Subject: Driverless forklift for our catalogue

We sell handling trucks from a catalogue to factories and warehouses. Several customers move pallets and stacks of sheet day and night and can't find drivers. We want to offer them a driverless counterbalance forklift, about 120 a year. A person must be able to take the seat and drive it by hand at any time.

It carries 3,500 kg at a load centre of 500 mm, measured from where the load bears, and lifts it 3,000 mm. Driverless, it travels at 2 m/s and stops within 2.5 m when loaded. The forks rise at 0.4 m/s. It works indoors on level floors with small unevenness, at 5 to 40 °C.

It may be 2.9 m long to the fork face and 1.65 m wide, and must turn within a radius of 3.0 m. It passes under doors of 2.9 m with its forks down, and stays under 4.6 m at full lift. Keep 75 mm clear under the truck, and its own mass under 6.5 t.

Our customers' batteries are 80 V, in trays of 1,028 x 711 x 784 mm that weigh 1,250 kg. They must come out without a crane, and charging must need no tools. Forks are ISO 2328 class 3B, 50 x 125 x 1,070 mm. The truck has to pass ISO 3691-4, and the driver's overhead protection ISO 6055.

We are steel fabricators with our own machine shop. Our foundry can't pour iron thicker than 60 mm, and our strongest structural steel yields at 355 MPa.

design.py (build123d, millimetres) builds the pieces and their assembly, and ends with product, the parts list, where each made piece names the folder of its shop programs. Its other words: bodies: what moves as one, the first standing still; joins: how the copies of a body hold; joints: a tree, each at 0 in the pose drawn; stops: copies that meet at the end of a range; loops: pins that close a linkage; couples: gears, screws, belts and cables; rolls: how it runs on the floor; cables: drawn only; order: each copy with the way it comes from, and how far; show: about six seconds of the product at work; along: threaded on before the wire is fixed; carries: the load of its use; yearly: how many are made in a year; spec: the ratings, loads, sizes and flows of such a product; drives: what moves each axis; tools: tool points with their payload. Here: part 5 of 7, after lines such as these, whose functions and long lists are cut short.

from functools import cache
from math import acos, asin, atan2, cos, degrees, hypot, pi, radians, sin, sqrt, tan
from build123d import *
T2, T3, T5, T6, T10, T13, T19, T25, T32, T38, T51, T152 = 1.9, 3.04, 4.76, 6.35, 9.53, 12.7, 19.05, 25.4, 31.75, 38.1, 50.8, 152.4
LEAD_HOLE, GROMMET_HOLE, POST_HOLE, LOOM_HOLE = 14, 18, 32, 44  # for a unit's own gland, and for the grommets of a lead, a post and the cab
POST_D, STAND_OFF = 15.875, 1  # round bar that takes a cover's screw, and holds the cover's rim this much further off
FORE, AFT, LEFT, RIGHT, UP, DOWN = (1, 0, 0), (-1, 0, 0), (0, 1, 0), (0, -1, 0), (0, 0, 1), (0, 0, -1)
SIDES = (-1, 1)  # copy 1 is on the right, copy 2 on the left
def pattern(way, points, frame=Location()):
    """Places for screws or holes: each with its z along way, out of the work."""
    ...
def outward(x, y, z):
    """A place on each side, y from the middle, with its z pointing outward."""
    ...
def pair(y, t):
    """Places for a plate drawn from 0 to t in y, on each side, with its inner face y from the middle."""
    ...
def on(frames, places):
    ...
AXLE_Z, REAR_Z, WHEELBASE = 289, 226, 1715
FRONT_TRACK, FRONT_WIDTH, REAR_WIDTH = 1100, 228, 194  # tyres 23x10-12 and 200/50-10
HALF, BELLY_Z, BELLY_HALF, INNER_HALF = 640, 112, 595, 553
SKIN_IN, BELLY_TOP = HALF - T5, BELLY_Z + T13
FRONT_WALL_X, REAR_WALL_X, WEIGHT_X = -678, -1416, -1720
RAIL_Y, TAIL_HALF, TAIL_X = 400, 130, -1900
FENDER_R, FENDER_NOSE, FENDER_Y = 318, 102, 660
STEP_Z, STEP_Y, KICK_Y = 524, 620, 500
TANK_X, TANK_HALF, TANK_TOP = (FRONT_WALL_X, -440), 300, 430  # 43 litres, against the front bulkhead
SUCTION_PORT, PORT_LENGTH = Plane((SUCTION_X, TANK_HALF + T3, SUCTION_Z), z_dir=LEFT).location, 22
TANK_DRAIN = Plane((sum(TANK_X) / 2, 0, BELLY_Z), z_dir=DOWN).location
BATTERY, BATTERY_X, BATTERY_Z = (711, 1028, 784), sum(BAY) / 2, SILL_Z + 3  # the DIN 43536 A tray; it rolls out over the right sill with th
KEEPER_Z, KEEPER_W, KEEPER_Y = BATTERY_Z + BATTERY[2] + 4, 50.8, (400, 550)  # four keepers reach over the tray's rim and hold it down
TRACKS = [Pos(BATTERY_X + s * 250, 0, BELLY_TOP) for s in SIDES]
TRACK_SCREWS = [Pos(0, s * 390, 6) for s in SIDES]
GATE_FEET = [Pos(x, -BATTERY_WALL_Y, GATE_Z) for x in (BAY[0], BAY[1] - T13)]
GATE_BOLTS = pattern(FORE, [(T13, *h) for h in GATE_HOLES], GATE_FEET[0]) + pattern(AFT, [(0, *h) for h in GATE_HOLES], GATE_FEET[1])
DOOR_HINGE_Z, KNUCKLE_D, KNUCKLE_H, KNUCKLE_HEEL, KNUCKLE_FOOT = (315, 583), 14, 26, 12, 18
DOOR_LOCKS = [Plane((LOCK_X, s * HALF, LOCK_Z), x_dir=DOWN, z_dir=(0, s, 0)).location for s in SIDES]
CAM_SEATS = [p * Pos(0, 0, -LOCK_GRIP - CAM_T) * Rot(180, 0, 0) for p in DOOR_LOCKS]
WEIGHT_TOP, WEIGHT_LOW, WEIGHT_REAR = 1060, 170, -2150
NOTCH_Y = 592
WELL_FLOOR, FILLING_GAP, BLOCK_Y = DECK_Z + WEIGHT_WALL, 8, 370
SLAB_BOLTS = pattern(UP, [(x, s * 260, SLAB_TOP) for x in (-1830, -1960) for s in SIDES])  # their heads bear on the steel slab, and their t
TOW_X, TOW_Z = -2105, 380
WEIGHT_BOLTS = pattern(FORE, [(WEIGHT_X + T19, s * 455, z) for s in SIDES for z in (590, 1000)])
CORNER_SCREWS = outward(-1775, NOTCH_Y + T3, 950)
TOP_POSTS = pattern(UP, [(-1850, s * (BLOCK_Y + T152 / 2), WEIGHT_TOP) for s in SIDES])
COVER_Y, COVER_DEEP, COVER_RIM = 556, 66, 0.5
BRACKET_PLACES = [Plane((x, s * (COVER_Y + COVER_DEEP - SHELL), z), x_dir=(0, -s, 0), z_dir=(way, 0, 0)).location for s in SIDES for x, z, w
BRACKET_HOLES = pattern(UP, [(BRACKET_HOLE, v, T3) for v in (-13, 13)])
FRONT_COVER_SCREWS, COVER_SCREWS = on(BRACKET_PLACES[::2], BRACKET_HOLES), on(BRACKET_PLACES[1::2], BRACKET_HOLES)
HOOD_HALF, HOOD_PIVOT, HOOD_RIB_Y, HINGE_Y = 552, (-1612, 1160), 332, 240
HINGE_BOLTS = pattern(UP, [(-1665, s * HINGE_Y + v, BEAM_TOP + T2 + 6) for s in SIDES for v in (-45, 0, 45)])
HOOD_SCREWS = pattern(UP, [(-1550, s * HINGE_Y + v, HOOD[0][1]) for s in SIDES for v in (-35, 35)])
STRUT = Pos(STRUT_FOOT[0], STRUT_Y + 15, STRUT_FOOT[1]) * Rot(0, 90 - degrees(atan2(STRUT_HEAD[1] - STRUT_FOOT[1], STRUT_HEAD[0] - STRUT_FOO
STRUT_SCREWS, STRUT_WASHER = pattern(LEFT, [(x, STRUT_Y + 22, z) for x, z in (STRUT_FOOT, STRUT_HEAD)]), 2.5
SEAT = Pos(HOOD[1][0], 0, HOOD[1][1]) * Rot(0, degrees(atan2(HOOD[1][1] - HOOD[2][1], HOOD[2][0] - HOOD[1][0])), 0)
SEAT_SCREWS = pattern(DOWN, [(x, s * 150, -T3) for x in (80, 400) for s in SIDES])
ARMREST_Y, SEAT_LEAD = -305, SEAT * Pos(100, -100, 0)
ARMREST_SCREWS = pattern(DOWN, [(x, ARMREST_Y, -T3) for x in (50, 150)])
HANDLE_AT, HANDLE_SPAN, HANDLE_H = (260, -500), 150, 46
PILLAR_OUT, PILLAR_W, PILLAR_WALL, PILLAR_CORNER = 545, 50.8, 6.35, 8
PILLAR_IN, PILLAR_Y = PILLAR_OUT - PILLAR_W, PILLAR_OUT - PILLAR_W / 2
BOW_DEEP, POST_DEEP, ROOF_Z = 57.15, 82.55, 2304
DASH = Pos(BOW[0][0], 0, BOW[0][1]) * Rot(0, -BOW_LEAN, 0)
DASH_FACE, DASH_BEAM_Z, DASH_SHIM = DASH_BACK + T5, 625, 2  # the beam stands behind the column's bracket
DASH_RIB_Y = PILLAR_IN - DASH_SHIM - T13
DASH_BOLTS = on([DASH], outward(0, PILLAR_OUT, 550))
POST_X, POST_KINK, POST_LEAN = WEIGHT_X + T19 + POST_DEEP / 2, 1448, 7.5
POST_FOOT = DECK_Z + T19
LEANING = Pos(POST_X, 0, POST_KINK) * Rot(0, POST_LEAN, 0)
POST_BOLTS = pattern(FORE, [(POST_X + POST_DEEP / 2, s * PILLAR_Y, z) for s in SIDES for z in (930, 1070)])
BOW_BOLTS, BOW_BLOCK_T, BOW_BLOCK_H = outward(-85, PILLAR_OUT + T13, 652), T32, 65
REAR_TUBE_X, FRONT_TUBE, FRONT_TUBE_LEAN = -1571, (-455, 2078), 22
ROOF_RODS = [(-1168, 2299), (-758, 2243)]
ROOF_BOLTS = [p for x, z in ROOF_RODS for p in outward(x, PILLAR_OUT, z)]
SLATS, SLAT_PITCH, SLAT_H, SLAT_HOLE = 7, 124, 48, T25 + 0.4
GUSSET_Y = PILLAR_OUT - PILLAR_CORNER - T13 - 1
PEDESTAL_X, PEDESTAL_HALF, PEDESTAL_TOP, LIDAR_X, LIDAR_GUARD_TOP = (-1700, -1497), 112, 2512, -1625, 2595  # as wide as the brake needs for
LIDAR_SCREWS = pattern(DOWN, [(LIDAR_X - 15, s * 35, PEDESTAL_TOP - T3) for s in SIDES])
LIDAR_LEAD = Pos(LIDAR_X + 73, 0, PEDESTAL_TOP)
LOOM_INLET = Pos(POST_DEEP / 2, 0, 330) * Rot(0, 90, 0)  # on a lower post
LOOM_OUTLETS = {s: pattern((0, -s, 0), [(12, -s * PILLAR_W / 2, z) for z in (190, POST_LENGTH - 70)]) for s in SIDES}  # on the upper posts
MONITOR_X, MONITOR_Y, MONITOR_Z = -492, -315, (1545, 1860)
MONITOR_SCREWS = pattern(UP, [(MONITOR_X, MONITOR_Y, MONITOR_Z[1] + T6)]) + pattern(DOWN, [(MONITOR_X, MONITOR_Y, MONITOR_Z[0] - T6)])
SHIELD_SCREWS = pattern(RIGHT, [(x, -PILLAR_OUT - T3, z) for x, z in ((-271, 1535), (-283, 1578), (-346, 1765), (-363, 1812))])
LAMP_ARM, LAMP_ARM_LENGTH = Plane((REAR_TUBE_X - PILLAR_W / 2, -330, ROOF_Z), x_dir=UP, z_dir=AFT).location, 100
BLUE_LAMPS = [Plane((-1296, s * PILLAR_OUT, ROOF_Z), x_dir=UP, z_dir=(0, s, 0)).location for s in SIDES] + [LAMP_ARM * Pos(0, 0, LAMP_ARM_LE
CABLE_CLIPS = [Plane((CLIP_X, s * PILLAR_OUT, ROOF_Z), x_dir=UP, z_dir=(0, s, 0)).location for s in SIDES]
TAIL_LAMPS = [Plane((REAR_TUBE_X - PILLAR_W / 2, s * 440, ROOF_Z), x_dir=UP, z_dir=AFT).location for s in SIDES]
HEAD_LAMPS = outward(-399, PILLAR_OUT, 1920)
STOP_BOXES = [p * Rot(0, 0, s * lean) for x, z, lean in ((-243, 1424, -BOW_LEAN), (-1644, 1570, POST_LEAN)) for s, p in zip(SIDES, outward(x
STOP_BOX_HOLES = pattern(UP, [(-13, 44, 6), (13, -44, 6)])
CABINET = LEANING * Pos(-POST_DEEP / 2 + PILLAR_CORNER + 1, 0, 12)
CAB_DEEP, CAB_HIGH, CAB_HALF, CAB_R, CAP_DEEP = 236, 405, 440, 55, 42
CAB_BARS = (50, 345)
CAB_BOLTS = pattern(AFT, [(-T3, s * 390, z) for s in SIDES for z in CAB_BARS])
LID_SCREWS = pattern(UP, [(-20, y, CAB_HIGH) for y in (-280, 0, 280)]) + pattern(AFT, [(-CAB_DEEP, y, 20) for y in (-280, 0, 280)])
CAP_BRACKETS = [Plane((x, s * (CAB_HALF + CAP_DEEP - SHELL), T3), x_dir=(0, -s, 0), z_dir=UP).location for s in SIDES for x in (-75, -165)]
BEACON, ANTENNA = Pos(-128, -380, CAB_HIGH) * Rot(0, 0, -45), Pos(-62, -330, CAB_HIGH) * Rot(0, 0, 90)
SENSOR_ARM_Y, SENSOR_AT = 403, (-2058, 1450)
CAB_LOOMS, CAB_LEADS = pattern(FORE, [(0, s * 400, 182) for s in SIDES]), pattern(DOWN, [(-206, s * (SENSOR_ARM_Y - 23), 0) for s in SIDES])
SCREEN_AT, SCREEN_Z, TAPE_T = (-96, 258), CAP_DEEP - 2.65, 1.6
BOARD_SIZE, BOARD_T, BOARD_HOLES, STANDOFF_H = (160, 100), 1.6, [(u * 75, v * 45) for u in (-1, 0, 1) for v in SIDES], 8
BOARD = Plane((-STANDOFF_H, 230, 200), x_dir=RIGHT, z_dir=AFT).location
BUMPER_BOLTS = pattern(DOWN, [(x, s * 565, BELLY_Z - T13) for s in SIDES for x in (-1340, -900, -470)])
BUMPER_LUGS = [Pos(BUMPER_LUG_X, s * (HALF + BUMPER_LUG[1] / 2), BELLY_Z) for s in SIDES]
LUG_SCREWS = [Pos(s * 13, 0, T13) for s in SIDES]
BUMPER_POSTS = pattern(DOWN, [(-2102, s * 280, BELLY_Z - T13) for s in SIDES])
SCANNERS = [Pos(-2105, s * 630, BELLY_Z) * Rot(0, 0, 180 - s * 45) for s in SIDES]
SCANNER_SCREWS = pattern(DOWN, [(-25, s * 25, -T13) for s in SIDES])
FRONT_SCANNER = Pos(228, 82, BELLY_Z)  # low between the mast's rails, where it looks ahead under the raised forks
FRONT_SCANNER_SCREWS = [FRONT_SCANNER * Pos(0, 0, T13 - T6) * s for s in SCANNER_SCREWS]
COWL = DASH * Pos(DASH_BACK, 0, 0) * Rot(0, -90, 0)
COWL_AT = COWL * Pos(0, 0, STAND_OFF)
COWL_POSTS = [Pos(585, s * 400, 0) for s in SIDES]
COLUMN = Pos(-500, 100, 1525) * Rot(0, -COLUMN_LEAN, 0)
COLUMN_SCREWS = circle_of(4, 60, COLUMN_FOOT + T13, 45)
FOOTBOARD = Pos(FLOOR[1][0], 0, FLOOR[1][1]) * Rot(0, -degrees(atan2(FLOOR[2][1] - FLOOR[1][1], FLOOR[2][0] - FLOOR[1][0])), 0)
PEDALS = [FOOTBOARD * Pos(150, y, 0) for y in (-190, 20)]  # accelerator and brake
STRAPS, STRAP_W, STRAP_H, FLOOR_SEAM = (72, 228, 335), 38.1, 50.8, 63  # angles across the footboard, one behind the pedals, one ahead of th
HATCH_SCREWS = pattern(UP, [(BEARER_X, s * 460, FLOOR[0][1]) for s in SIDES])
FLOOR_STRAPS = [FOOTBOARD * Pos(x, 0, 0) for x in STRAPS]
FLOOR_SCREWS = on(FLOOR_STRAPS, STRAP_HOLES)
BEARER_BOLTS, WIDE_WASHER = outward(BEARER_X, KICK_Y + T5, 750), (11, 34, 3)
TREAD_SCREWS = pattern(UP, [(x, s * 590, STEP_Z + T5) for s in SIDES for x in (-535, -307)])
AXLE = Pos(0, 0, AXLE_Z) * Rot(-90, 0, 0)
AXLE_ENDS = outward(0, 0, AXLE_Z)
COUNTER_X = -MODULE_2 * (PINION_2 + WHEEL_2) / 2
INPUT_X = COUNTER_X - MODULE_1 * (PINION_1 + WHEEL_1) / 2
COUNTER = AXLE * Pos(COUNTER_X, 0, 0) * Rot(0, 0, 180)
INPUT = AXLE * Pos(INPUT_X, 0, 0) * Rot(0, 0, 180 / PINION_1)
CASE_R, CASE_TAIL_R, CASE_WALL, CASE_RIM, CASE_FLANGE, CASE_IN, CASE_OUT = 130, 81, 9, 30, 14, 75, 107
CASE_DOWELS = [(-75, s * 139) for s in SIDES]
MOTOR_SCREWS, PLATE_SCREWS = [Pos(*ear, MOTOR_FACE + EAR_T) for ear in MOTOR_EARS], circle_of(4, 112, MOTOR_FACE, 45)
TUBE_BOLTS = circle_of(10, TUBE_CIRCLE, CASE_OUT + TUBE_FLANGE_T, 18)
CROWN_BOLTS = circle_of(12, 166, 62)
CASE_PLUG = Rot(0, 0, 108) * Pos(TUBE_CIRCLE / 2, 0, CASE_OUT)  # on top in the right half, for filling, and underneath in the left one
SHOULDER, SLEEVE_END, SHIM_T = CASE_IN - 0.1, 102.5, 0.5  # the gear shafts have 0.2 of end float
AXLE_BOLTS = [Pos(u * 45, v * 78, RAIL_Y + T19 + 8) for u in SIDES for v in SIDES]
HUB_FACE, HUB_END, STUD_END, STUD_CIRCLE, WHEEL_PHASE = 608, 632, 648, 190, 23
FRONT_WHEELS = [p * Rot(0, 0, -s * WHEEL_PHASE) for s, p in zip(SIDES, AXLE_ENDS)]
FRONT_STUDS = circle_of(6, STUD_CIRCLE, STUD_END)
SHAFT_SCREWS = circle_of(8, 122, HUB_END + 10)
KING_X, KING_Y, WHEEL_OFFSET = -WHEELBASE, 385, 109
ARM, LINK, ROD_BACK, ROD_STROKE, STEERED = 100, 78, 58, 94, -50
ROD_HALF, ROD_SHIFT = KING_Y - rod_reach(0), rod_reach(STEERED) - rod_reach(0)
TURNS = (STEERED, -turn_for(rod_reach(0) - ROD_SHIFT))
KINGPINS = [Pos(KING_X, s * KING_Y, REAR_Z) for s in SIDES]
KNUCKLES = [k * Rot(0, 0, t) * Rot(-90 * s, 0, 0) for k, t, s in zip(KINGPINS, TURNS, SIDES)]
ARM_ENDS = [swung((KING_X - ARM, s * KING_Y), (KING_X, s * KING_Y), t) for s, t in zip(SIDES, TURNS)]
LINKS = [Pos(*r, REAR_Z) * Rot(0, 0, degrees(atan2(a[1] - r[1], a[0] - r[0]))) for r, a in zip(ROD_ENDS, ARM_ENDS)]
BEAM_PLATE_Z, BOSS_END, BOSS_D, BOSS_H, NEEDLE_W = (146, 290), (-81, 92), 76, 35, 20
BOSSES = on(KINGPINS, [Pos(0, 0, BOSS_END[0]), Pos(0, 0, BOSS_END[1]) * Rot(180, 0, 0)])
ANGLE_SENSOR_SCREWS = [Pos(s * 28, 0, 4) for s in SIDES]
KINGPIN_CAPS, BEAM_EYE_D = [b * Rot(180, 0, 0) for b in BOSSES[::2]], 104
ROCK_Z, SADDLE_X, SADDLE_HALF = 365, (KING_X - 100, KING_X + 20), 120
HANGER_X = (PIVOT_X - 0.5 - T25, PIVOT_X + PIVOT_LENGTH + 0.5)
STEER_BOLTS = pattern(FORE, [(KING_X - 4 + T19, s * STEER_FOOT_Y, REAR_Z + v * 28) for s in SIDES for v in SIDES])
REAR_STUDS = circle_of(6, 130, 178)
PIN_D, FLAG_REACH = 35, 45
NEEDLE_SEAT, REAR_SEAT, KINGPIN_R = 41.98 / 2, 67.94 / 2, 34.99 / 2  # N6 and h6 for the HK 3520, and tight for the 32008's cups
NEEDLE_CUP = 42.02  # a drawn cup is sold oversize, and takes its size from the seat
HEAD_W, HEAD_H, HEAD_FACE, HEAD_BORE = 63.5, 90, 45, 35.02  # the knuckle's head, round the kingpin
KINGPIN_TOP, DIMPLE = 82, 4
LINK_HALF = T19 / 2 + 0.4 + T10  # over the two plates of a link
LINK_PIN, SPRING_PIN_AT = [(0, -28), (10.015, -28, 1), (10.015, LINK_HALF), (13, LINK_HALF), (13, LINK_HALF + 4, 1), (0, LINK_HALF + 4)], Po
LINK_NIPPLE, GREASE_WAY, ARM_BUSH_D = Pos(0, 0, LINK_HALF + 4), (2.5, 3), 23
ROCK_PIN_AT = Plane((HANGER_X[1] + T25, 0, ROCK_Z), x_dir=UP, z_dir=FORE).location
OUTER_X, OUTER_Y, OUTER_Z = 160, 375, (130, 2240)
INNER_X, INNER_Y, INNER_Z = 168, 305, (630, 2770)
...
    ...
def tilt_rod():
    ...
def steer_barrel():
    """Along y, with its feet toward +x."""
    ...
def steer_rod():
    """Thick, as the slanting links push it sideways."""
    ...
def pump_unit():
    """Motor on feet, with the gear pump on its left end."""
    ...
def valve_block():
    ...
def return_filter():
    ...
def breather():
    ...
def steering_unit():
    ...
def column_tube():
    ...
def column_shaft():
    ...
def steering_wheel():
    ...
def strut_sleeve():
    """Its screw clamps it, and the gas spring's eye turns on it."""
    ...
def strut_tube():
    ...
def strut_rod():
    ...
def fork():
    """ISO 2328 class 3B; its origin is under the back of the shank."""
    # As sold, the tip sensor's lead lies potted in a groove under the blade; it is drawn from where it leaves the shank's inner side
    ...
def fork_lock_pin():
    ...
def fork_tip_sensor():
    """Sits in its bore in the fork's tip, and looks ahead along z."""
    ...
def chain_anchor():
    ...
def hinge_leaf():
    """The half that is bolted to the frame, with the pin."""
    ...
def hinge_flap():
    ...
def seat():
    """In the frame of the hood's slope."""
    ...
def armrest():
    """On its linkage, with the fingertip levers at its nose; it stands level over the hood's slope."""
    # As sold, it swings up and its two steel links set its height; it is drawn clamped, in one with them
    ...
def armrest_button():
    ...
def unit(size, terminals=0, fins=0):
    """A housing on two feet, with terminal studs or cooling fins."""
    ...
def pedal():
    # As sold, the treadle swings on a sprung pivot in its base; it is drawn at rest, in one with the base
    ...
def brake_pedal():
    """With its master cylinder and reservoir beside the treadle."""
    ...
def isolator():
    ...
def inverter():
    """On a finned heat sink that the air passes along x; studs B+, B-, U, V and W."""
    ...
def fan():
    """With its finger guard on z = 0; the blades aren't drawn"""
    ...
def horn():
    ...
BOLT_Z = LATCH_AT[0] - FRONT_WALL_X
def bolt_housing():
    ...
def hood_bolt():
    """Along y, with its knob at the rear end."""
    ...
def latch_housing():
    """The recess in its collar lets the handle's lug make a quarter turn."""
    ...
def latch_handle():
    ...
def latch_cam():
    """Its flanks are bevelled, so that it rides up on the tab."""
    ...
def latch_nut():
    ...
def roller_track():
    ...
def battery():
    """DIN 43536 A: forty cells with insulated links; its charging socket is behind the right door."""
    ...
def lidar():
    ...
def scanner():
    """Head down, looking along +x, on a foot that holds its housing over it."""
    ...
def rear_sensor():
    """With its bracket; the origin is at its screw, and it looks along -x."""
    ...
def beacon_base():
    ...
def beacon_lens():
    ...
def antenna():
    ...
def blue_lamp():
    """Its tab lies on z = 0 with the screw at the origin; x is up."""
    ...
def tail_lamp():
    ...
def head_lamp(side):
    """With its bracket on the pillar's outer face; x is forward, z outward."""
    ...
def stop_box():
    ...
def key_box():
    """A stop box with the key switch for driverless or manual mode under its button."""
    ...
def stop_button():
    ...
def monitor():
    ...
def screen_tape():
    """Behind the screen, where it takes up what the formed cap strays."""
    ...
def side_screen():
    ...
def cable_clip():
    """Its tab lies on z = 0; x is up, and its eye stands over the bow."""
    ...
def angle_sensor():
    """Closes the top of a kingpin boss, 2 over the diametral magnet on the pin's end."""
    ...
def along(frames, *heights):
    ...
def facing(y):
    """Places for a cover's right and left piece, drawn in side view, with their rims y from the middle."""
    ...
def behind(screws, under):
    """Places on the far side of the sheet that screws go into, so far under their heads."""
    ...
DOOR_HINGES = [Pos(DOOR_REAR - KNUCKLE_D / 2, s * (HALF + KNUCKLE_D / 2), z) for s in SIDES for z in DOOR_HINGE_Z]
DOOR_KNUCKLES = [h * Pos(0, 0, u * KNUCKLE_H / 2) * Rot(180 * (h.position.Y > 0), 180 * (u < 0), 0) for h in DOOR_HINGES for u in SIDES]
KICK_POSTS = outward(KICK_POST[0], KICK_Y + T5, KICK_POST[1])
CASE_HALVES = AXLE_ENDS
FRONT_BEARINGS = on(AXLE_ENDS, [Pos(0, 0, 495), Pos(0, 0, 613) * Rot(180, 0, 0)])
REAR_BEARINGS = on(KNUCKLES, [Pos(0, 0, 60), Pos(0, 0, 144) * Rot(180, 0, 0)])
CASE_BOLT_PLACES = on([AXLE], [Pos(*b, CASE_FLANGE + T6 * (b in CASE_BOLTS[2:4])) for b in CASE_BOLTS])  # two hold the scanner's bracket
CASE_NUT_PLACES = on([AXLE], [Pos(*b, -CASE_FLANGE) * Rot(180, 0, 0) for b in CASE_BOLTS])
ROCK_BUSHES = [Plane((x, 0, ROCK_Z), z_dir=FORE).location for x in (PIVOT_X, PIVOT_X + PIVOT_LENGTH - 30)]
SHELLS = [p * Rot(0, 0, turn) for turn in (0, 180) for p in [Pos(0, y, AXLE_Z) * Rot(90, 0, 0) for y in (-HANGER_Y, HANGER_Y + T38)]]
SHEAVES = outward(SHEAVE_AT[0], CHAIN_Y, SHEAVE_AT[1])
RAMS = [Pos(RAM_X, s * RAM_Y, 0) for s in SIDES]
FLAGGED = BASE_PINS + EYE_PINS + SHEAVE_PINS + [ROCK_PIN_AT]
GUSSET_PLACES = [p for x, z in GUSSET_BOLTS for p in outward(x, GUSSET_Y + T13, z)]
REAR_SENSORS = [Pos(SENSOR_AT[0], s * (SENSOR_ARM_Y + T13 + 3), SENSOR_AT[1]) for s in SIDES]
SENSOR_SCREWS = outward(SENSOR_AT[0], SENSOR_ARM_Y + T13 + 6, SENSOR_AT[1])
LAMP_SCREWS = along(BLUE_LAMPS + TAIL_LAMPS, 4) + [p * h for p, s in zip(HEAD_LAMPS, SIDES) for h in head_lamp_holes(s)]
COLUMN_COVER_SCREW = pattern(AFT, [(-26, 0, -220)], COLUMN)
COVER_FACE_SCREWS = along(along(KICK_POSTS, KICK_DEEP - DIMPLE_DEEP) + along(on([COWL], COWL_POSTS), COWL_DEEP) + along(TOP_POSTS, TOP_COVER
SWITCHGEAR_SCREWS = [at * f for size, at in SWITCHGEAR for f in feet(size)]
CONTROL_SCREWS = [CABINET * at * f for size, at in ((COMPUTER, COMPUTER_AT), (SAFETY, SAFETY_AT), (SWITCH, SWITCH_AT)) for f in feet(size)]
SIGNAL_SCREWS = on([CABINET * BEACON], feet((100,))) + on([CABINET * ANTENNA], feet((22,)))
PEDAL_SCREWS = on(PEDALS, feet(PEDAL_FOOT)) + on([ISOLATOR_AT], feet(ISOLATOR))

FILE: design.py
MAST_SENSOR_SCREWS = on([WIRE_ENCODER_AT], feet(WIRE_ENCODER)) + on([INCLINOMETER], feet(TILT_SENSOR))
BOARD_SEATS = [CABINET * BOARD * Pos(*h) for h in BOARD_HOLES]
ANCHOR_NUTS = [a * Pos(0, 0, -t) * Rot(180, 0, 0) for a, t in zip(CHAIN_ANCHORS, (T38, T38, T25, T25))]
CAP_SCREWS = on(on([CABINET], CAP_BRACKETS), BRACKET_HOLES)
CLINCH_NUTS = behind(TREAD_SCREWS, T5) + behind(PEDAL_SCREWS, FOOT_T) + behind(on([CABINET], LID_SCREWS) + CAP_SCREWS, T3) + behind(CONTROL_SCREWS + SIGNAL_SCREWS, FOOT_T)
LINK_PINS = [link * Pos(x, 0, 0) for link in LINKS for x in (0, LINK)]
INPUT_ENDS, COUNTER_ENDS = outward(INPUT_X, 0, AXLE_Z), outward(COUNTER_X, 0, AXLE_Z)
ANGLE_SENSORS = along(KINGPINS, BOSS_END[1])
PULLEY = Pos(SHEAVE_AT[0], PULLEY_Y, SHEAVE_AT[1]) * Rot(90, 0, 0)
RAM_BOLTS = along(RAMS, RAM_HEAD + T38)
KINGPIN_SCREWS = on(KNUCKLES, pattern(FORE, [(KINGPIN_R - DIMPLE + 20, 0, 0)]))
U_BOLTS = along(RAMS, CLAMP_Z)
U_BOLT_SEATS = pattern(AFT, [(-RAM_D / 2 - T10, s * CLAMP_LEG, 0) for s in SIDES])
KEEPERS = on([Pos(x, 0, 0) for x in (REAR_WALL_X, FRONT_WALL_X - KEEPER_W)], pair(KEEPER_Y[0], KEEPER_Y[1] - KEEPER_Y[0]))
CAPS = on([CABINET], facing(CAB_HALF))
LOWER_POSTS = [Pos(POST_X, s * PILLAR_Y, POST_FOOT) for s in SIDES]
LEAD_GROMMETS = on([CABINET], CAB_LEADS) + [LIDAR_LEAD, SEAT_LEAD]
POST_GROMMETS = on(LOWER_POSTS, [LOOM_INLET]) + [Pos(0, s * PILLAR_Y, 0) * LEANING * outlet for s in SIDES for outlet in LOOM_OUTLETS[s]]

# Screws, studs, nuts, washers and dowels: catalogue name and places. From M8 up they are class 10.9.
# Screws and studs go in with medium thread lock; the wheel nuts are torqued dry, and each chain anchor is locked by a thin nut on top of its plate.
FASTENERS = {
    "Case bolt": ("ISO4762 M10x45", CASE_BOLT_PLACES),
    "Case nut": ("ISO4032 M10", CASE_NUT_PLACES),
    "Case dowel": ("ISO2338 8x24", on([AXLE], [Pos(*d, -12) for d in CASE_DOWELS])),
    "Motor plate screw": ("ISO4762 M10x30", on(INPUT_ENDS, PLATE_SCREWS)),
    "Motor screw": ("ISO4762 M10x40", on(INPUT_ENDS, MOTOR_SCREWS)),
    "Tube bolt": ("ISO4017 M16x55", on(AXLE_ENDS, TUBE_BOLTS)),
    "Crown bolt": ("ISO4017 M10x30", on([AXLE], CROWN_BOLTS)),
    "Axle bolt": ("ISO4017 M20x50", on(AXLE_ENDS, AXLE_BOLTS)),
    "Shaft screw": ("ISO4762 M10x30", on(FRONT_WHEELS, SHAFT_SCREWS)),
    "Front stud": ("ROD M20x60", on(FRONT_WHEELS, FRONT_STUDS)),
    "Front wheel nut": ("ISO4032 M20", along(on(FRONT_WHEELS, FRONT_STUDS), HUB_FACE + 20 - STUD_END)),
    "Rear stud": ("ROD M16x50", on(KNUCKLES, REAR_STUDS)),
    "Rear wheel nut": ("ISO4032 M16", along(on(KNUCKLES, REAR_STUDS), 156 - 178)),
    "Steer cylinder bolt": ("ISO4017 M16x35", STEER_BOLTS),
    "Kingpin screw": ("ISO4026 M10x20", KINGPIN_SCREWS),
    "Angle sensor screw": ("ISO4762 M5x12", on(ANGLE_SENSORS, ANGLE_SENSOR_SCREWS)),
    "Kingpin cap screw": ("ISO4762 M5x12", on(along(KINGPIN_CAPS, T5 - 4), ANGLE_SENSOR_SCREWS)),
    "Clinch nut": ("CLINCH M6", CLINCH_NUTS),
    "Flag bolt": ("ISO4017 M10x20", on(FLAGGED, FLAG_BOLT)),
    "Counterweight washer": ("ISO7089 M24", WEIGHT_BOLTS),
    "Counterweight bolt": ("ISO4017 M24x55", along(WEIGHT_BOLTS, WASHER[24][2])),
    "Slab bolt": ("ISO4017 M20x200", SLAB_BOLTS),
    "Corner screw": ("ISO7380 M6x12", CORNER_SCREWS),
    "Top cover stud": ("ROD M6x25", along(TOP_POSTS, 12.5)),
    "Cover washer": ("ISO7089 M6", COVER_FACE_SCREWS + COLUMN_COVER_SCREW),
    "Cover face screw": ("ISO7380 M6x16", along(COVER_FACE_SCREWS, WASHER[6][2])),
    "Cover screw": ("ISO4017 M6x12", COVER_SCREWS),
    "Front cover screw": ("ISO4017 M6x25", FRONT_COVER_SCREWS),
    "Gate bolt": ("ISO4017 M16x25", GATE_BOLTS),
    "Track screw": ("ISO4762 M10x16", on(TRACKS, TRACK_SCREWS)),
    "Cam washer": ("ISO7089 M6", CAM_SEATS),
    "Cam screw": ("ISO4017 M6x12", along(CAM_SEATS, WASHER[6][2])),
    "Tread screw": ("ISO7380 M6x12", TREAD_SCREWS),
    "Bearer bolt": ("ISO4017 M10x25", along(BEARER_BOLTS, WIDE_WASHER[2])),
    "Floor screw": ("ISO7380 M6x12", FLOOR_SCREWS + HATCH_SCREWS),
    "Pedal screw": ("ISO4762 M6x12", PEDAL_SCREWS),
    "Column screw": ("ISO4017 M8x25", on([COLUMN], COLUMN_SCREWS)),
    "Column cover screw": ("ISO7380 M6x20", along(COLUMN_COVER_SCREW, WASHER[6][2])),
    "Inverter screw": ("ISO4762 M6x12", on(INVERTERS, INVERTER_FEET)),
    "Fan screw": ("ISO4762 M4x50", on(FANS, FAN_SCREWS)),
    "Switchgear screw": ("ISO4762 M6x12", SWITCHGEAR_SCREWS),
    "Junction screw": ("ISO4762 M6x12", on(JUNCTIONS, feet(JUNCTION))),
    "Horn screw": ("ISO4762 M6x12", on([HORN_AT], feet(HORN))),
    "Hood bolt screw": ("ISO4762 M6x16", on([LATCH_PLACE], feet(LATCH))),
    "Pump bolt": ("ISO4017 M12x30", on([PUMP_AT], PUMP_BOLTS)),
    "Valve bolt": ("ISO4762 M8x90", on([VALVE_AT], VALVE_SCREWS)),
    "Filter screw": ("ISO4762 M6x12", on([FILTER_AT], feet(FILTER))),
    "Hinge bolt": ("ISO4017 M8x20", HINGE_BOLTS),
    "Hood screw": ("ISO7380 M8x12", HOOD_SCREWS),
    "Seat bolt": ("ISO4017 M8x16", on([SEAT], SEAT_SCREWS + ARMREST_SCREWS)),
    "Strut screw": ("ISO4017 M8x35", along(STRUT_SCREWS, STRUT_WASHER)),
    "Post bolt": ("ISO4017 M12x100", POST_BOLTS),
    "Bow bolt": ("ISO4017 M16x45", BOW_BOLTS),
    "Dash washer": ("ISO7089 M10", along(DASH_BOLTS, -PILLAR_W - DASH_SHIM)),
    "Dash bolt": ("ISO4762 M10x65", DASH_BOLTS),
    "Roof bolt": ("ISO4762 M12x70", ROOF_BOLTS),
    "Gusset bolt": ("ISO4017 M12x12", GUSSET_PLACES),
    "Lidar screw": ("ISO4762 M6x12", LIDAR_SCREWS),
    "Monitor screw": ("ISO4017 M8x16", MONITOR_SCREWS),
    "Shield screw": ("ISO7380 M6x12", SHIELD_SCREWS),
    "Lamp screw": ("ISO7380 M6x12", LAMP_SCREWS),
    "Stop box screw": ("ISO4762 M5x12", on(STOP_BOXES, STOP_BOX_HOLES)),
    "Cabinet bolt": ("ISO4017 M8x12", on([CABINET], CAB_BOLTS)),
    "Lid screw": ("ISO7380 M6x12", on([CABINET], LID_SCREWS)),
    "Cap screw": ("ISO4762 M6x12", CAP_SCREWS),
    "Controller screw": ("ISO4762 M6x12", CONTROL_SCREWS),
    "Board screw": ("ISO7380 M3x6", along(BOARD_SEATS, BOARD_T)),
    "Beacon screw": ("ISO4762 M6x12", SIGNAL_SCREWS),
    "Sensor bolt": ("ISO4017 M8x16", SENSOR_SCREWS),
    "Bumper bolt": ("ISO4017 M10x25", BUMPER_BOLTS),
    "Bumper lug screw": ("ISO7380 M8x25", on(BUMPER_LUGS, LUG_SCREWS)),
    "Bumper post bolt": ("ISO4017 M16x100", BUMPER_POSTS),
    "Scanner screw": ("ISO4762 M6x20", on(SCANNERS, SCANNER_SCREWS)),
    "Front scanner screw": ("ISO4762 M6x16", FRONT_SCANNER_SCREWS),
    "Mast cap bolt": ("ISO4762 M16x60", CAP_BOLTS),
    "Ram bolt": ("ISO4017 M16x65", RAM_BOLTS),
    "Ram nut": ("ISO4032 M20", [r * Pos(0, 0, RAM_FOOT - T25) * Rot(180, 0, 0) for r in RAMS]),
    "Clamp nut": ("ISO4032 M10", on(U_BOLTS, U_BOLT_SEATS)),
    "Anchor nut": ("ISO4032 M20", ANCHOR_NUTS),
    "Anchor lock nut": ("ISO4035 M20", CHAIN_ANCHORS),
    "Pulley screw": ("ISO7380 M8x16", along([PULLEY], 13)),
    "Mast sensor screw": ("ISO4762 M6x12", MAST_SENSOR_SCREWS),
    "Carriage stop bolt": ("ISO4017 M12x55", on(CARRIAGE_STOPS, STOP_BOLTS)),
    "Backrest bolt": ("ISO4017 M16x35", BACKREST_BOLTS),
    "Load stop screw": ("ISO7380 M8x20", on(FORKS, LOAD_STOP_SCREWS)),
    "Load sensor screw": ("ISO4762 M6x12", on([LOAD_SENSOR_AT], feet(LOAD_SENSOR))),
}


def copies(places, piece):
    return [place * piece for place in places]


def fitted(name):
    return copies(FASTENERS[name][1], fastener(FASTENERS[name][0]))


if __name__ == "__main__":
    assembly = Compound(children=[
        Pos() * make_belly_plate(),  # Belly plate-1
        *copies(pair(RAIL_Y, T19), make_main_rail()),  # Main rail
        *copies(pair(EAR_Y, T19), make_tilt_lug()),  # Tilt lug
        Pos() * make_front_bulkhead(),  # Front bulkhead-1
        Pos() * make_rear_bulkhead(),  # Rear bulkhead-1
        Pos() * make_battery_wall(),  # Battery wall-1
        Pos() * make_battery_sill(),  # Battery sill-1
        Pos() * make_battery_gate(),  # Battery gate-1
        *copies(GATE_FEET, make_gate_foot()),  # Gate foot
        *copies(KEEPERS, make_battery_keeper()),  # Battery keeper
        *copies(TRACKS, roller_track()),  # Roller track
        Pos() * make_deck(),  # Deck-1
        Pos() * make_tail_plate(),  # Tail plate-1
        *copies([Pos(x, 0, 0) for x in HANGER_X], make_axle_hanger()),  # Axle hanger
        Pos() * make_weight_plate(),  # Weight plate-1
        Pos() * make_top_beam(),  # Top beam-1
        Pos() * make_strut_lug(),  # Strut lug-1
        *copies(pair(RAIL_Y + T19, FENDER_Y - RAIL_Y - T19), make_fender()),  # Fender
        *copies(pair(562, 56), make_fender_trim()),  # Fender trim
        Pos() * make_right_skin(),  # Right skin-1
        Pos() * make_left_skin(),  # Left skin-1
        Pos() * make_right_door(),  # Right door-1
        Pos() * make_left_door(),  # Left door-1
        *copies(pair(SKIN_IN - T10, T10), make_door_tab()),  # Door tab
        *copies(DOOR_KNUCKLES, door_knuckle()),  # Door knuckle
        *copies(along(DOOR_HINGES, KNUCKLE_H), door_pin()),  # Door pin
        *copies([DOOR_LOCKS[0] * Rot(0, 0, -90), DOOR_LOCKS[1]], latch_housing()),  # Door latch housing
        *copies(DOOR_LOCKS, latch_handle()),  # Door latch handle
        *copies(DOOR_LOCKS, latch_nut()),  # Door latch nut
        *copies(DOOR_LOCKS, latch_cam()),  # Door latch cam
        *copies(pair(KICK_Y, T5), make_kick_wall()),  # Kick wall
        Pos() * make_right_step(),  # Right step-1
        Pos() * make_left_step(),  # Left step-1
        *copies([Pos(0, s * 590, STEP_Z) for s in SIDES], make_step_tread()),  # Step tread
        DASH * make_dash_plate(),  # Dash plate-1
        *copies(on([DASH], pair(DASH_RIB_Y, T13)), make_dash_rib()),  # Dash rib
        DASH * Pos(DASH_FACE + PILLAR_W / 2, 0, DASH_BEAM_Z) * make_dash_beam(),  # Dash beam-1
        Pos() * make_floor_bearer(),  # Floor bearer-1
        *copies(BEARER_BOLTS, plain_ring(*WIDE_WASHER)),  # Bearer washer
        *copies([p * Pos(STRAP_W / 2, 0, -T3) * Rot(0, 180, 0) for p in FLOOR_STRAPS], make_floor_strap()),  # Floor strap
        FOOTBOARD * make_floor_plate(),  # Floor plate-1
        Pos() * make_floor_hatch(),  # Floor hatch-1
        Pos() * make_tank_shell(),  # Tank shell-1
        pair(TANK_HALF, T3)[0] * make_tank_end(),  # Tank end-1
        pair(TANK_HALF, T3)[1] * make_suction_end(),  # Suction end-1
        SUCTION_PORT * plain_ring(45, 58, PORT_LENGTH),  # Suction socket-1
        FILTER_AT * make_filter_flange(),  # Filter flange-1
        *copies(pair(PILLAR_OUT, T13), make_bow_lug()),  # Bow lug
        *copies(KICK_POSTS, make_kick_post()),  # Kick post
        *copies(on([COWL], COWL_POSTS), make_cowl_post()),  # Cowl post
        *copies(TOP_POSTS, make_top_cover_post()),  # Top cover post
        COLUMN * make_column_bracket(),  # Column bracket-1
        Pos() * make_counterweight(),  # Counterweight-1
        Pos() * make_weight_slab(),  # Weight slab-1
        Pos() * make_weight_pad(),  # Weight pad-1
        *copies(pair(BLOCK_Y, T152), make_weight_block()),  # Weight block
        Pos() * make_inverter_shelf(),  # Inverter shelf-1
        *copies(pair(NOTCH_Y, T3), make_corner_panel()),  # Corner panel
        Pos(TOW_X, 0, TOW_Z + 145) * make_tow_pin(),  # Tow pin-1
        facing(COVER_Y)[0] * make_right_side_cover(),  # Right side cover-1
        facing(COVER_Y)[1] * make_left_side_cover(),  # Left side cover-1
        facing(KICK_Y + T5 + STAND_OFF)[0] * make_right_kick_cover(),  # Right kick cover-1
        facing(KICK_Y + T5 + STAND_OFF)[1] * make_left_kick_cover(),  # Left kick cover-1
        Pos(0, 0, WEIGHT_TOP + STAND_OFF) * make_top_cover(),  # Top cover-1
        COWL_AT * make_cowl(),  # Cowl-1
        COLUMN * make_column_cover(),  # Column cover-1
        *copies(BRACKET_PLACES + on([CABINET], CAP_BRACKETS), make_cover_bracket()),  # Cover bracket
        *copies(BRACKET_PLACES[::2], make_cover_spacer()),  # Cover spacer
        Pos() * make_rain_cover(),  # Rain cover-1
        Pos() * make_hood(),  # Hood-1

        *copies(pair(HOOD_RIB_Y, T10), make_hood_rib()),  # Hood rib
        Pos() * make_hood_catch(),  # Hood catch-1
        LATCH_PLACE * bolt_housing(),  # Hood bolt housing-1
        LATCH_PLACE * Pos(0, 0, BOLT_Z) * hood_bolt(),  # Hood bolt-1
        SEAT * Pos(*HANDLE_AT) * make_hood_handle(),  # Hood handle-1
        *copies([Pos(0, s * HINGE_Y, 0) for s in SIDES], hinge_leaf()),  # Hinge leaf
        *copies([Pos(0, s * HINGE_Y, 0) for s in SIDES], hinge_flap()),  # Hinge flap
        STRUT * strut_tube(),  # Gas spring tube-1
        STRUT * strut_rod(),  # Gas spring rod-1
        *copies(STRUT_SCREWS, strut_sleeve()),  # Strut sleeve
        SEAT * seat(),  # Seat-1
        SEAT * armrest(),  # Armrest-1
        Pos(-700, ARMREST_Y, 1458) * Rot(0, 9.85, 0) * armrest_button(),  # Armrest stop button-1
        *copies([Pos(0, 0, BELLY_Z - T13 / 2) * Rot(90 - 90 * s, 0, 0) for s in SIDES], make_side_bumper()),  # Side bumper
        *copies(BUMPER_LUGS, make_bumper_lug()),  # Bumper lug
        Pos() * make_rear_bumper(),  # Rear bumper-1
        *copies([Pos(b.position.X, b.position.Y, BELLY_Z) for b in BUMPER_POSTS], make_bumper_post()),  # Bumper post
        *copies(SCANNERS + [FRONT_SCANNER], scanner()),  # Safety scanner
        Pos(0, -PILLAR_Y, 0) * make_right_bow(),  # Right bow-1
        Pos(0, PILLAR_Y, 0) * make_left_bow(),  # Left bow-1
        *copies(on([DASH], pair(PILLAR_OUT - PILLAR_WALL - BOW_BLOCK_T, BOW_BLOCK_T)), make_bow_block()),  # Bow block
        *copies(LOWER_POSTS, make_lower_post()),  # Lower post
        Pos(0, -PILLAR_Y, 0) * LEANING * make_right_upper_post(),  # Right upper post-1
        Pos(0, PILLAR_Y, 0) * LEANING * make_left_upper_post(),  # Left upper post-1
        Pos(REAR_TUBE_X, 0, ROOF_Z) * make_rear_cross_tube(),  # Rear cross tube-1
        LAMP_ARM * make_lamp_arm(),  # Lamp arm-1
        Pos(FRONT_TUBE[0], 0, FRONT_TUBE[1]) * Rot(0, -FRONT_TUBE_LEAN, 0) * make_front_cross_tube(),  # Front cross tube-1
        *copies([Pos(0, (k - SLATS // 2) * SLAT_PITCH, 0) for k in range(SLATS)], make_roof_slat()),  # Roof slat
        *copies([Pos(x, 0, z) * Rot(90, 0, 0) for x, z in ROOF_RODS], make_roof_rod()),  # Roof rod
        *copies(pair(GUSSET_Y, T13), make_roof_gusset()),  # Roof gusset
        *copies(along([CABINET], *CAB_BARS), make_cabinet_bar()),  # Cabinet bar
        Pos() * make_monitor_shield(),  # Monitor shield-1
        Pos(0, 0, MONITOR_Z[1]) * make_upper_monitor_arm(),  # Upper monitor arm-1
        Pos(0, 0, MONITOR_Z[0] - T6) * make_lower_monitor_arm(),  # Lower monitor arm-1
        Pos() * monitor(),  # Monitor-1
        Pos() * make_lidar_base(),  # Lidar base-1
        Pos() * make_lidar_pedestal(),  # Lidar pedestal-1
        *copies([Pos(x, 0, 0) for x in (PEDESTAL_X[0] - T3, PEDESTAL_X[1])], make_pedestal_end()),  # Pedestal end
        Pos() * make_lidar_guard(),  # Lidar guard-1
        Pos(LIDAR_X, 0, PEDESTAL_TOP) * lidar(),  # Navigation lidar-1
        *copies(BLUE_LAMPS, blue_lamp()),  # Blue lamp
        *copies(CABLE_CLIPS, cable_clip()),  # Cable clip
        *copies(TAIL_LAMPS, tail_lamp()),  # Tail lamp
        HEAD_LAMPS[0] * head_lamp(-1),  # Right head lamp-1
        HEAD_LAMPS[1] * head_lamp(1),  # Left head lamp-1
        STOP_BOXES[0] * key_box(),  # Key box-1
        STOP_BOXES[0] * Pos(0, 14, 0) * stop_button(),  # Key box stop button-1
        *copies(STOP_BOXES[1:], stop_box()),  # Stop box
        *copies(STOP_BOXES[1:], stop_button()),  # Emergency stop button
        CABINET * make_cabinet_tray(),  # Cabinet tray-1
        CABINET * make_cabinet_lid(),  # Cabinet lid-1
        CAPS[0] * make_right_cabinet_cap(),  # Right cabinet cap-1
        CAPS[1] * make_left_cabinet_cap(),  # Left cabinet cap-1
        CAPS[0] * Pos(*SCREEN_AT, SCREEN_Z) * screen_tape(),  # Screen tape-1
        CAPS[0] * Pos(*SCREEN_AT, SCREEN_Z) * side_screen(),  # Side screen-1
        *copies(pair(SENSOR_ARM_Y, T13), make_sensor_arm()),  # Sensor arm
        *copies(REAR_SENSORS, rear_sensor()),  # Rear obstacle sensor
        CABINET * BEACON * beacon_base(),  # Beacon base-1
        CABINET * BEACON * beacon_lens(),  # Beacon lens-1
        CABINET * ANTENNA * antenna(),  # Antenna-1
        CABINET * COMPUTER_AT * unit(COMPUTER, fins=12),  # Navigation computer-1
        CABINET * SAFETY_AT * unit(SAFETY, 4),  # Safety controller-1
        CABINET * SWITCH_AT * unit(SWITCH, 5),  # Ethernet switch-1
        CABINET * BOARD * make_output_board(),  # Output board-1
        *copies(along(BOARD_SEATS, -STANDOFF_H), plain_ring(3, 4.2, STANDOFF_H, 0)),  # Board standoff
        *copies(INVERTERS, inverter()),  # Inverter
        *copies(FANS, fan()),  # Fan
        HORN_AT * horn(),  # Horn-1
        CONTACTOR_AT * unit(CONTACTOR),  # Main contactor-1
        FUSE_AT * unit(FUSE),  # Main fuse-1
        CONTROL_FUSE_AT * unit(CONTROL_FUSE),  # Control fuse-1
        PLUG_AT * unit(PLUG),  # Battery plug-1
        CONVERTER_AT * unit(CONVERTER, fins=9),  # Converter-1
        *copies(JUNCTIONS, unit(JUNCTION)),  # Junction box
        Pos(BATTERY_X, 0, BATTERY_Z) * battery(),  # Battery-1
        ISOLATOR_AT * isolator(),  # Battery isolator-1
        PEDALS[0] * pedal(),  # Accelerator pedal-1
        PEDALS[1] * brake_pedal(),  # Brake pedal-1
        PUMP_AT * pump_unit(),  # Pump unit-1
        VALVE_AT * valve_block(),  # Valve block-1
        FILTER_AT * return_filter(),  # Return filter-1
        BREATHER_AT * breather(),  # Tank breather-1
        COLUMN * steering_unit(),  # Steering unit-1
        COLUMN * column_tube(),  # Column tube-1
        COLUMN * column_shaft(),  # Column shaft-1
        COLUMN * steering_wheel(),  # Steering wheel-1
        *copies(CASE_HALVES, make_gear_case_half()),  # Gear case half
        *copies(INPUT_ENDS, make_motor_plate()),  # Motor plate
        INPUT * make_input_shaft(),  # Input shaft-1
        COUNTER * make_countershaft(),  # Countershaft-1
        COUNTER * Pos(COUNTER_KEY[1], 0, COUNTER_KEY[2]) * parallel_key(12, 8, 36),  # Countershaft key-1
        COUNTER * make_first_gear_wheel(),  # First gear wheel-1
        AXLE * make_crown_wheel(),  # Crown wheel-1
        AXLE * differential_case(),  # Differential case-1
        *copies(FRONT_WHEELS, side_gear()),  # Side gear
        *copies(along(INPUT_ENDS, SHOULDER), plain_ring(25, 33.7, 15, 0.3)),  # Input bearing inner ring
        *copies(along(INPUT_ENDS, CASE_IN), plain_ring(33.8, 52, 15, 0.3)),  # Input bearing outer ring
        *copies(along(INPUT_ENDS, SHOULDER + 15), plain_ring(25, 30, 12.5)),  # Seal sleeve
        *copies(along(INPUT_ENDS, CASE_IN + 16.5), plain_ring(30, 42, 7)),  # Input seal
        *copies(along(COUNTER_ENDS, SHOULDER), plain_ring(35, 53, 17)),  # Counter bearing inner ring
        *copies(along(COUNTER_ENDS, CASE_IN), plain_ring(53.1, 72, 17)),  # Counter bearing outer ring
        *copies(along(AXLE_ENDS, CASE_IN), taper_cone(60, 95, 23)),  # Differential bearing cone
        *copies(along(AXLE_ENDS, CASE_IN), taper_cup(60, 95, 23)),  # Differential bearing cup
        *copies(along(AXLE_ENDS, CASE_IN + 23), plain_ring(82, 94.5, SHIM_T, 0)),  # Bearing shim
        CASE_HALVES[0] * CASE_PLUG * oil_plug(14),  # Breather plug-1
        *copies([CASE_HALVES[1] * CASE_PLUG, TANK_DRAIN], oil_plug(3)),  # Drain plug
        INPUT_ENDS[0] * motor_stator(),  # Traction motor stator-1
        INPUT * Rot(180, 0, 0) * motor_rotor(),  # Traction motor rotor-1
        INPUT_ENDS[1] * holding_brake(),  # Holding brake body-1
        INPUT * brake_disc(),  # Holding brake disc-1
        *copies(AXLE_ENDS, make_axle_tube()),  # Axle tube
        *copies(AXLE_ENDS, make_tube_flange()),  # Tube flange
        *copies(AXLE_ENDS, make_axle_flange()),  # Axle flange
        *copies(AXLE_ENDS, make_axle_shim()),  # Axle shim
        Pos() * make_scanner_bracket(),  # Scanner bracket-1
        *copies(AXLE_ENDS, brake_plate()),  # Brake back plate
        *copies(FRONT_WHEELS, brake_drum()),  # Brake drum
        *copies(FRONT_WHEELS, make_front_hub()),  # Front hub
        *copies(FRONT_BEARINGS, taper_cone(65, 100, 23)),  # Front bearing cone
        *copies(FRONT_BEARINGS, taper_cup(65, 100, 23)),  # Front bearing cup
        *copies(along(AXLE_ENDS, 483), plain_ring(78, 100, 10)),  # Front hub seal
        *copies(along(AXLE_ENDS, 613), lock_nut(64, 85, 14)),  # Front lock nut
        *copies(FRONT_WHEELS, make_half_shaft()),  # Half shaft
        *copies(FRONT_WHEELS, make_drive_flange()),  # Drive flange
        *copies(FRONT_WHEELS, shaft_cap()),  # Shaft cap
        *copies(FRONT_WHEELS, front_rim()),  # Front rim
        *copies(along(FRONT_WHEELS, FRONT_TRACK / 2), front_tyre()),  # Front tyre
        *copies([Pos(KING_X, 0, z) for z in BEAM_PLATE_Z], make_beam_plate()),  # Beam plate
        Pos() * make_beam_web(),  # Beam web-1
        *copies(BOSSES, make_kingpin_boss()),  # Kingpin boss
        *copies(KINGPIN_CAPS, make_kingpin_cap()),  # Kingpin cap
        *copies([Pos(x, 0, 0) for x in SADDLE_X], make_saddle()),  # Saddle
        ROCK_BUSHES[0] * make_pivot_tube(),  # Pivot tube-1
        *copies(ROCK_BUSHES, plain_ring(PIN_D, 42, 30)),  # Rock bush
        ROCK_PIN_AT * make_rock_pin(),  # Rock pin-1
        *copies(along(BOSSES, BOSS_H - NEEDLE_W - 0.5), plain_ring(35.04, NEEDLE_CUP, NEEDLE_W)),  # Needle bearing
        *copies(along(KINGPINS, HEAD_H / 2), plain_ring(35, 57, 6)),  # Thrust bearing shaft washer
        *copies(along(KINGPINS, HEAD_H / 2 + 6), plain_ring(35.3, 60, 6)),  # Thrust bearing housing washer
        *copies(ANGLE_SENSORS, angle_sensor()),  # Steering angle sensor
        *copies(along(KINGPINS, KINGPIN_TOP), turned_piece([(0, 0), (3, 0, 0.15), (3, 3, 0.15), (0, 3)])),  # Sensor magnet
        *copies([k * Rot(0, 0, t) for k, t in zip(KINGPINS, TURNS)], make_kingpin()),  # Kingpin
        *copies(KNUCKLES, make_knuckle()),  # Knuckle
        *copies(KNUCKLES, make_steering_arm()),  # Steering arm
        *copies([Pos(*end, REAR_Z - 9.5) for end in ARM_ENDS], plain_ring(20.1, ARM_BUSH_D + 0.04, 19)),  # Arm bush
        *copies(along(LINKS, -LINK_HALF, LINK_HALF - T10), make_steering_link()),  # Steering link
        *copies(LINK_PINS, make_link_pin()),  # Link pin
        *copies(on(LINK_PINS, [LINK_NIPPLE]), grease_nipple()),  # Grease nipple
        *copies(on(LINK_PINS, [SPRING_PIN_AT]), plain_ring(2.4, 4.09, -30, 0.3)),  # Spring pin
        Pos(KING_X - ROD_BACK, 0, REAR_Z) * steer_barrel(),  # Steering cylinder barrel-1
        Pos(KING_X - ROD_BACK, ROD_SHIFT, REAR_Z) * steer_rod(),  # Steering cylinder rod-1
        *copies(KNUCKLES, make_rear_hub()),  # Rear hub
        *copies(REAR_BEARINGS, taper_cone(40, 68, 19)),  # Rear bearing cone
        *copies(REAR_BEARINGS, taper_cup(40, 68, 19)),  # Rear bearing cup
        *copies(along(KNUCKLES, 50), plain_ring(50, 68, 8)),  # Rear hub seal
        *copies(along(KNUCKLES, 144), lock_nut(36, 52, 9)),  # Rear lock nut
        *copies(KNUCKLES, hub_cap()),  # Hub cap
        *copies(KNUCKLES, rear_rim()),  # Rear rim
        *copies(along(KNUCKLES, WHEEL_OFFSET), rear_tyre()),  # Rear tyre
        OUTER_RAILS[0] * make_right_outer_rail(),  # Right outer rail-1
        OUTER_RAILS[1] * make_left_outer_rail(),  # Left outer rail-1
        *copies(pair(OUTER_Y, T6), make_rail_rib()),  # Rail rib
        Pos() * make_foot_tie(),  # Foot tie-1
        Pos() * make_foot_beam(),  # Foot beam-1
        *copies(pair(HANGER_Y, T38), make_mast_hanger()),  # Mast hanger
        *copies(pair(HANGER_Y, T38), make_mast_cap()),  # Mast cap
        *copies(SHELLS, half_shell()),  # Pivot shell
        *copies([Pos(0, s * RAM_Y, 0) for s in SIDES], make_ram_seat()),  # Ram seat
        *copies(pair(RAM_Y + 40, T13) + pair(RAM_Y - 40 - T13, T13), make_ram_gusset()),  # Ram gusset
        *copies([Pos(0, s * RAM_Y, 0) for s in SIDES], make_barrel_clamp()),  # Barrel clamp
        *copies(U_BOLTS, u_bolt()),  # U-bolt
        Pos() * make_low_strap(),  # Low strap-1
        Pos() * make_high_strap(),  # High strap-1
        Pos() * make_anchor_plate(),  # Anchor plate-1
        Pos() * make_top_band(),  # Top band-1
        *copies(pair(OUTER_Y, T10), make_mast_gusset()),  # Mast gusset
        *copies([Pos(0, s * 280, 0) for s in SIDES], make_mast_post()),  # Mast post
        *copies(pair(OUTER_Y, T38), make_inner_ear()),  # Inner ear
        *copies(pair(EAR_Y, T19), make_outer_ear()),  # Outer ear
        *copies(pair(OUTER_Y + T38, EAR_Y - OUTER_Y - T38), make_ear_bridge()),  # Ear bridge
        *copies(along(RAMS, RAM_FOOT), lift_barrel()),  # Lift cylinder barrel
        *copies(along(RAMS, RAM_HEAD), lift_rod()),  # Lift cylinder rod
        *copies(TILT_CYLINDERS, tilt_barrel()),  # Tilt cylinder barrel
        *copies(TILT_CYLINDERS, tilt_rod()),  # Tilt cylinder rod
        *copies(FLAGGED[:6], make_pivot_pin()),  # Pivot pin
        *copies(FLAGGED, make_pin_flag()),  # Pin flag
        *copies(TOP_ROLLER_PINS, make_roller_pin()),  # Roller pin
        *copies([p * Rot(180, 0, 0) for p in along(TOP_ROLLER_PINS, PIN_SHOULDER)], mast_roller(TOP_ROLLER_D, PIN_JOURNAL, 32, 29, 44.5)),  # Top roller
        WIRE_ENCODER_AT * unit(WIRE_ENCODER),  # Height encoder-1
        INCLINOMETER * unit(TILT_SENSOR),  # Tilt sensor-1
        *copies(INNER_RAILS, make_inner_rail()),  # Inner rail
        *copies(pair(INNER_Y, T38), make_rail_lip()),  # Rail lip
        *copies(CARRIAGE_STOPS, make_carriage_stop()),  # Carriage stop
        Pos() * make_head_tie(),  # Head tie-1
        Pos() * make_inner_tie(),  # Inner tie-1
        *copies(pair(BRACKET_Y, T32), make_ram_bracket()),  # Ram bracket
        Pos() * make_head_web(),  # Head web-1
        *copies([Pos(0, s * RAM_Y, RAM_HEAD + T38 / 2) * Rot(90 - 90 * s, 0, 0) for s in SIDES], make_ram_pad()),  # Ram pad
        *copies(pair(CHEEK_Y[0], T13) + pair(CHEEK_Y[1], T13), make_sheave_cheek()),  # Sheave cheek
        *copies(SHEAVES, make_chain_sheave()),  # Chain sheave
        *copies(along(SHEAVES, -SHEAVE_W / 2), plain_ring(PIN_D, 53, SHEAVE_W)),  # Sheave bearing inner ring
        *copies(along(SHEAVES, -20), plain_ring(53.1, 72, 40)),  # Sheave bearing outer ring
        PULLEY * pulley_hub(),  # Cable pulley hub-1
        PULLEY * pulley_wheel(),  # Cable pulley wheel-1
        *copies(MAST_STUBS + CARRIAGE_STUBS, make_roller_stub()),  # Roller stub
        *copies(along(MAST_STUBS + CARRIAGE_STUBS, STUB_COLLAR), mast_roller(ROLLER_D, 40, 38, 34, 42.45)),  # Main roller
        *copies(CHAIN_ANCHORS, chain_anchor()),  # Chain anchor
        *copies(pair(CHEEK_OUT - T25, T25), make_carriage_cheek()),  # Carriage cheek
        UPPER_BAR * make_carriage_bar(),  # Carriage bar-1
        LOWER_BAR * make_lower_bar(),  # Lower bar-1
        Pos() * make_chain_bar(),  # Chain bar-1
        *copies(pair(BAR_HALF, T10), make_backrest_post()),  # Backrest post
        *copies([Pos(0, 0, z) for z in (BACKREST_MID, BACKREST_TOP - 6)], make_backrest_rail()),  # Backrest rail
        *copies([Pos(0, y, 0) for y in BACKREST_BARS], make_backrest_bar()),  # Backrest bar
        *copies(FORKS, fork()),  # Fork
        *copies(on(FORKS, [TIP_AT]), fork_tip_sensor()),  # Fork tip sensor
        *copies([f * Pos(-LIP_T / 2, 0, BAR_HIGH - FORK_Z + 38) for f in FORKS], fork_lock_pin()),  # Fork lock pin
        *copies(FORKS, make_load_stop()),  # Load stop
        LOAD_SENSOR_AT * unit(LOAD_SENSOR),  # Load sensor-1
        *copies(LEAD_GROMMETS, grommet(GROMMET_HOLE, T3)),  # Lead grommet
        *copies(POST_GROMMETS, grommet(POST_HOLE, PILLAR_WALL)),  # Post grommet
        *copies(on(STOP_BOXES, [Pos(0, 0, -PILLAR_W) * Rot(180, 0, 0)]), grommet(LEAD_HOLE, PILLAR_WALL)),  # Pillar grommet
        *copies(on([CABINET], CAB_LOOMS), grommet(LOOM_HOLE, T3)),  # Loom grommet
        *fitted("Case bolt"),  # Case bolt
        *fitted("Case nut"),  # Case nut

        *fitted("Case dowel"),  # Case dowel
        *fitted("Motor plate screw"),  # Motor plate screw
        *fitted("Motor screw"),  # Motor screw
        *fitted("Tube bolt"),  # Tube bolt
        *fitted("Crown bolt"),  # Crown bolt
        *fitted("Axle bolt"),  # Axle bolt
        *fitted("Shaft screw"),  # Shaft screw
        *fitted("Front stud"),  # Front stud
        *fitted("Front wheel nut"),  # Front wheel nut
        *fitted("Rear stud"),  # Rear stud
        *fitted("Rear wheel nut"),  # Rear wheel nut
        *fitted("Steer cylinder bolt"),  # Steer cylinder bolt
        *fitted("Kingpin screw"),  # Kingpin screw
        *fitted("Angle sensor screw"),  # Angle sensor screw
        *fitted("Kingpin cap screw"),  # Kingpin cap screw
        *fitted("Clinch nut"),  # Clinch nut
        *fitted("Flag bolt"),  # Flag bolt
        *fitted("Counterweight washer"),  # Counterweight washer
        *fitted("Counterweight bolt"),  # Counterweight bolt
        *fitted("Slab bolt"),  # Slab bolt
        *fitted("Corner screw"),  # Corner screw
        *fitted("Top cover stud"),  # Top cover stud
        *fitted("Cover washer"),  # Cover washer
        *fitted("Cover face screw"),  # Cover face screw
        *fitted("Cover screw"),  # Cover screw
        *fitted("Front cover screw"),  # Front cover screw
        *fitted("Gate bolt"),  # Gate bolt
        *fitted("Track screw"),  # Track screw
        *fitted("Cam washer"),  # Cam washer
        *fitted("Cam screw"),  # Cam screw
        *fitted("Tread screw"),  # Tread screw
        *fitted("Bearer bolt"),  # Bearer bolt
        *fitted("Floor screw"),  # Floor screw
        *fitted("Pedal screw"),  # Pedal screw
        *fitted("Column screw"),  # Column screw
        *fitted("Column cover screw"),  # Column cover screw
        *fitted("Inverter screw"),  # Inverter screw
        *fitted("Fan screw"),  # Fan screw
        *fitted("Switchgear screw"),  # Switchgear screw
        *fitted("Junction screw"),  # Junction screw
        *fitted("Horn screw"),  # Horn screw
        *fitted("Hood bolt screw"),  # Hood bolt screw
        *fitted("Pump bolt"),  # Pump bolt
        *fitted("Valve bolt"),  # Valve bolt
        *fitted("Filter screw"),  # Filter screw
        *fitted("Hinge bolt"),  # Hinge bolt
        *fitted("Hood screw"),  # Hood screw
        *fitted("Seat bolt"),  # Seat bolt
        *fitted("Strut screw"),  # Strut screw
        *fitted("Post bolt"),  # Post bolt
        *fitted("Bow bolt"),  # Bow bolt
        *fitted("Dash washer"),  # Dash washer
        *fitted("Dash bolt"),  # Dash bolt
        *fitted("Roof bolt"),  # Roof bolt
        *fitted("Gusset bolt"),  # Gusset bolt
        *fitted("Lidar screw"),  # Lidar screw
        *fitted("Monitor screw"),  # Monitor screw
        *fitted("Shield screw"),  # Shield screw
        *fitted("Lamp screw"),  # Lamp screw
        *fitted("Stop box screw"),  # Stop box screw
        *fitted("Cabinet bolt"),  # Cabinet bolt
        *fitted("Lid screw"),  # Lid screw
        *fitted("Cap screw"),  # Cap screw
        *fitted("Controller screw"),  # Controller screw
        *fitted("Board screw"),  # Board screw
        *fitted("Beacon screw"),  # Beacon screw
        *fitted("Sensor bolt"),  # Sensor bolt
        *fitted("Bumper bolt"),  # Bumper bolt
        *fitted("Bumper lug screw"),  # Bumper lug screw
        *fitted("Bumper post bolt"),  # Bumper post bolt
        *fitted("Scanner screw"),  # Scanner screw
        *fitted("Front scanner screw"),  # Front scanner screw
        *fitted("Mast cap bolt"),  # Mast cap bolt
        *fitted("Ram bolt"),  # Ram bolt
        *fitted("Ram nut"),  # Ram nut
        *fitted("Clamp nut"),  # Clamp nut
        *fitted("Anchor nut"),  # Anchor nut
        *fitted("Anchor lock nut"),  # Anchor lock nut
        *fitted("Pulley screw"),  # Pulley screw
        *fitted("Mast sensor screw"),  # Mast sensor screw
        *fitted("Carriage stop bolt"),  # Carriage stop bolt
        *fitted("Backrest bolt"),  # Backrest bolt
        *fitted("Load stop screw"),  # Load stop screw
        *fitted("Load sensor screw"),  # Load sensor screw
    ])


# ---------------------------------------------------------------- product
S355, S235, DC01, GEAR_STEEL, TOUGH = "structural steel S355", "mild steel S235", "steel DC01", "case-hardening steel 16MnCr5", "alloy steel 42CrMo4"
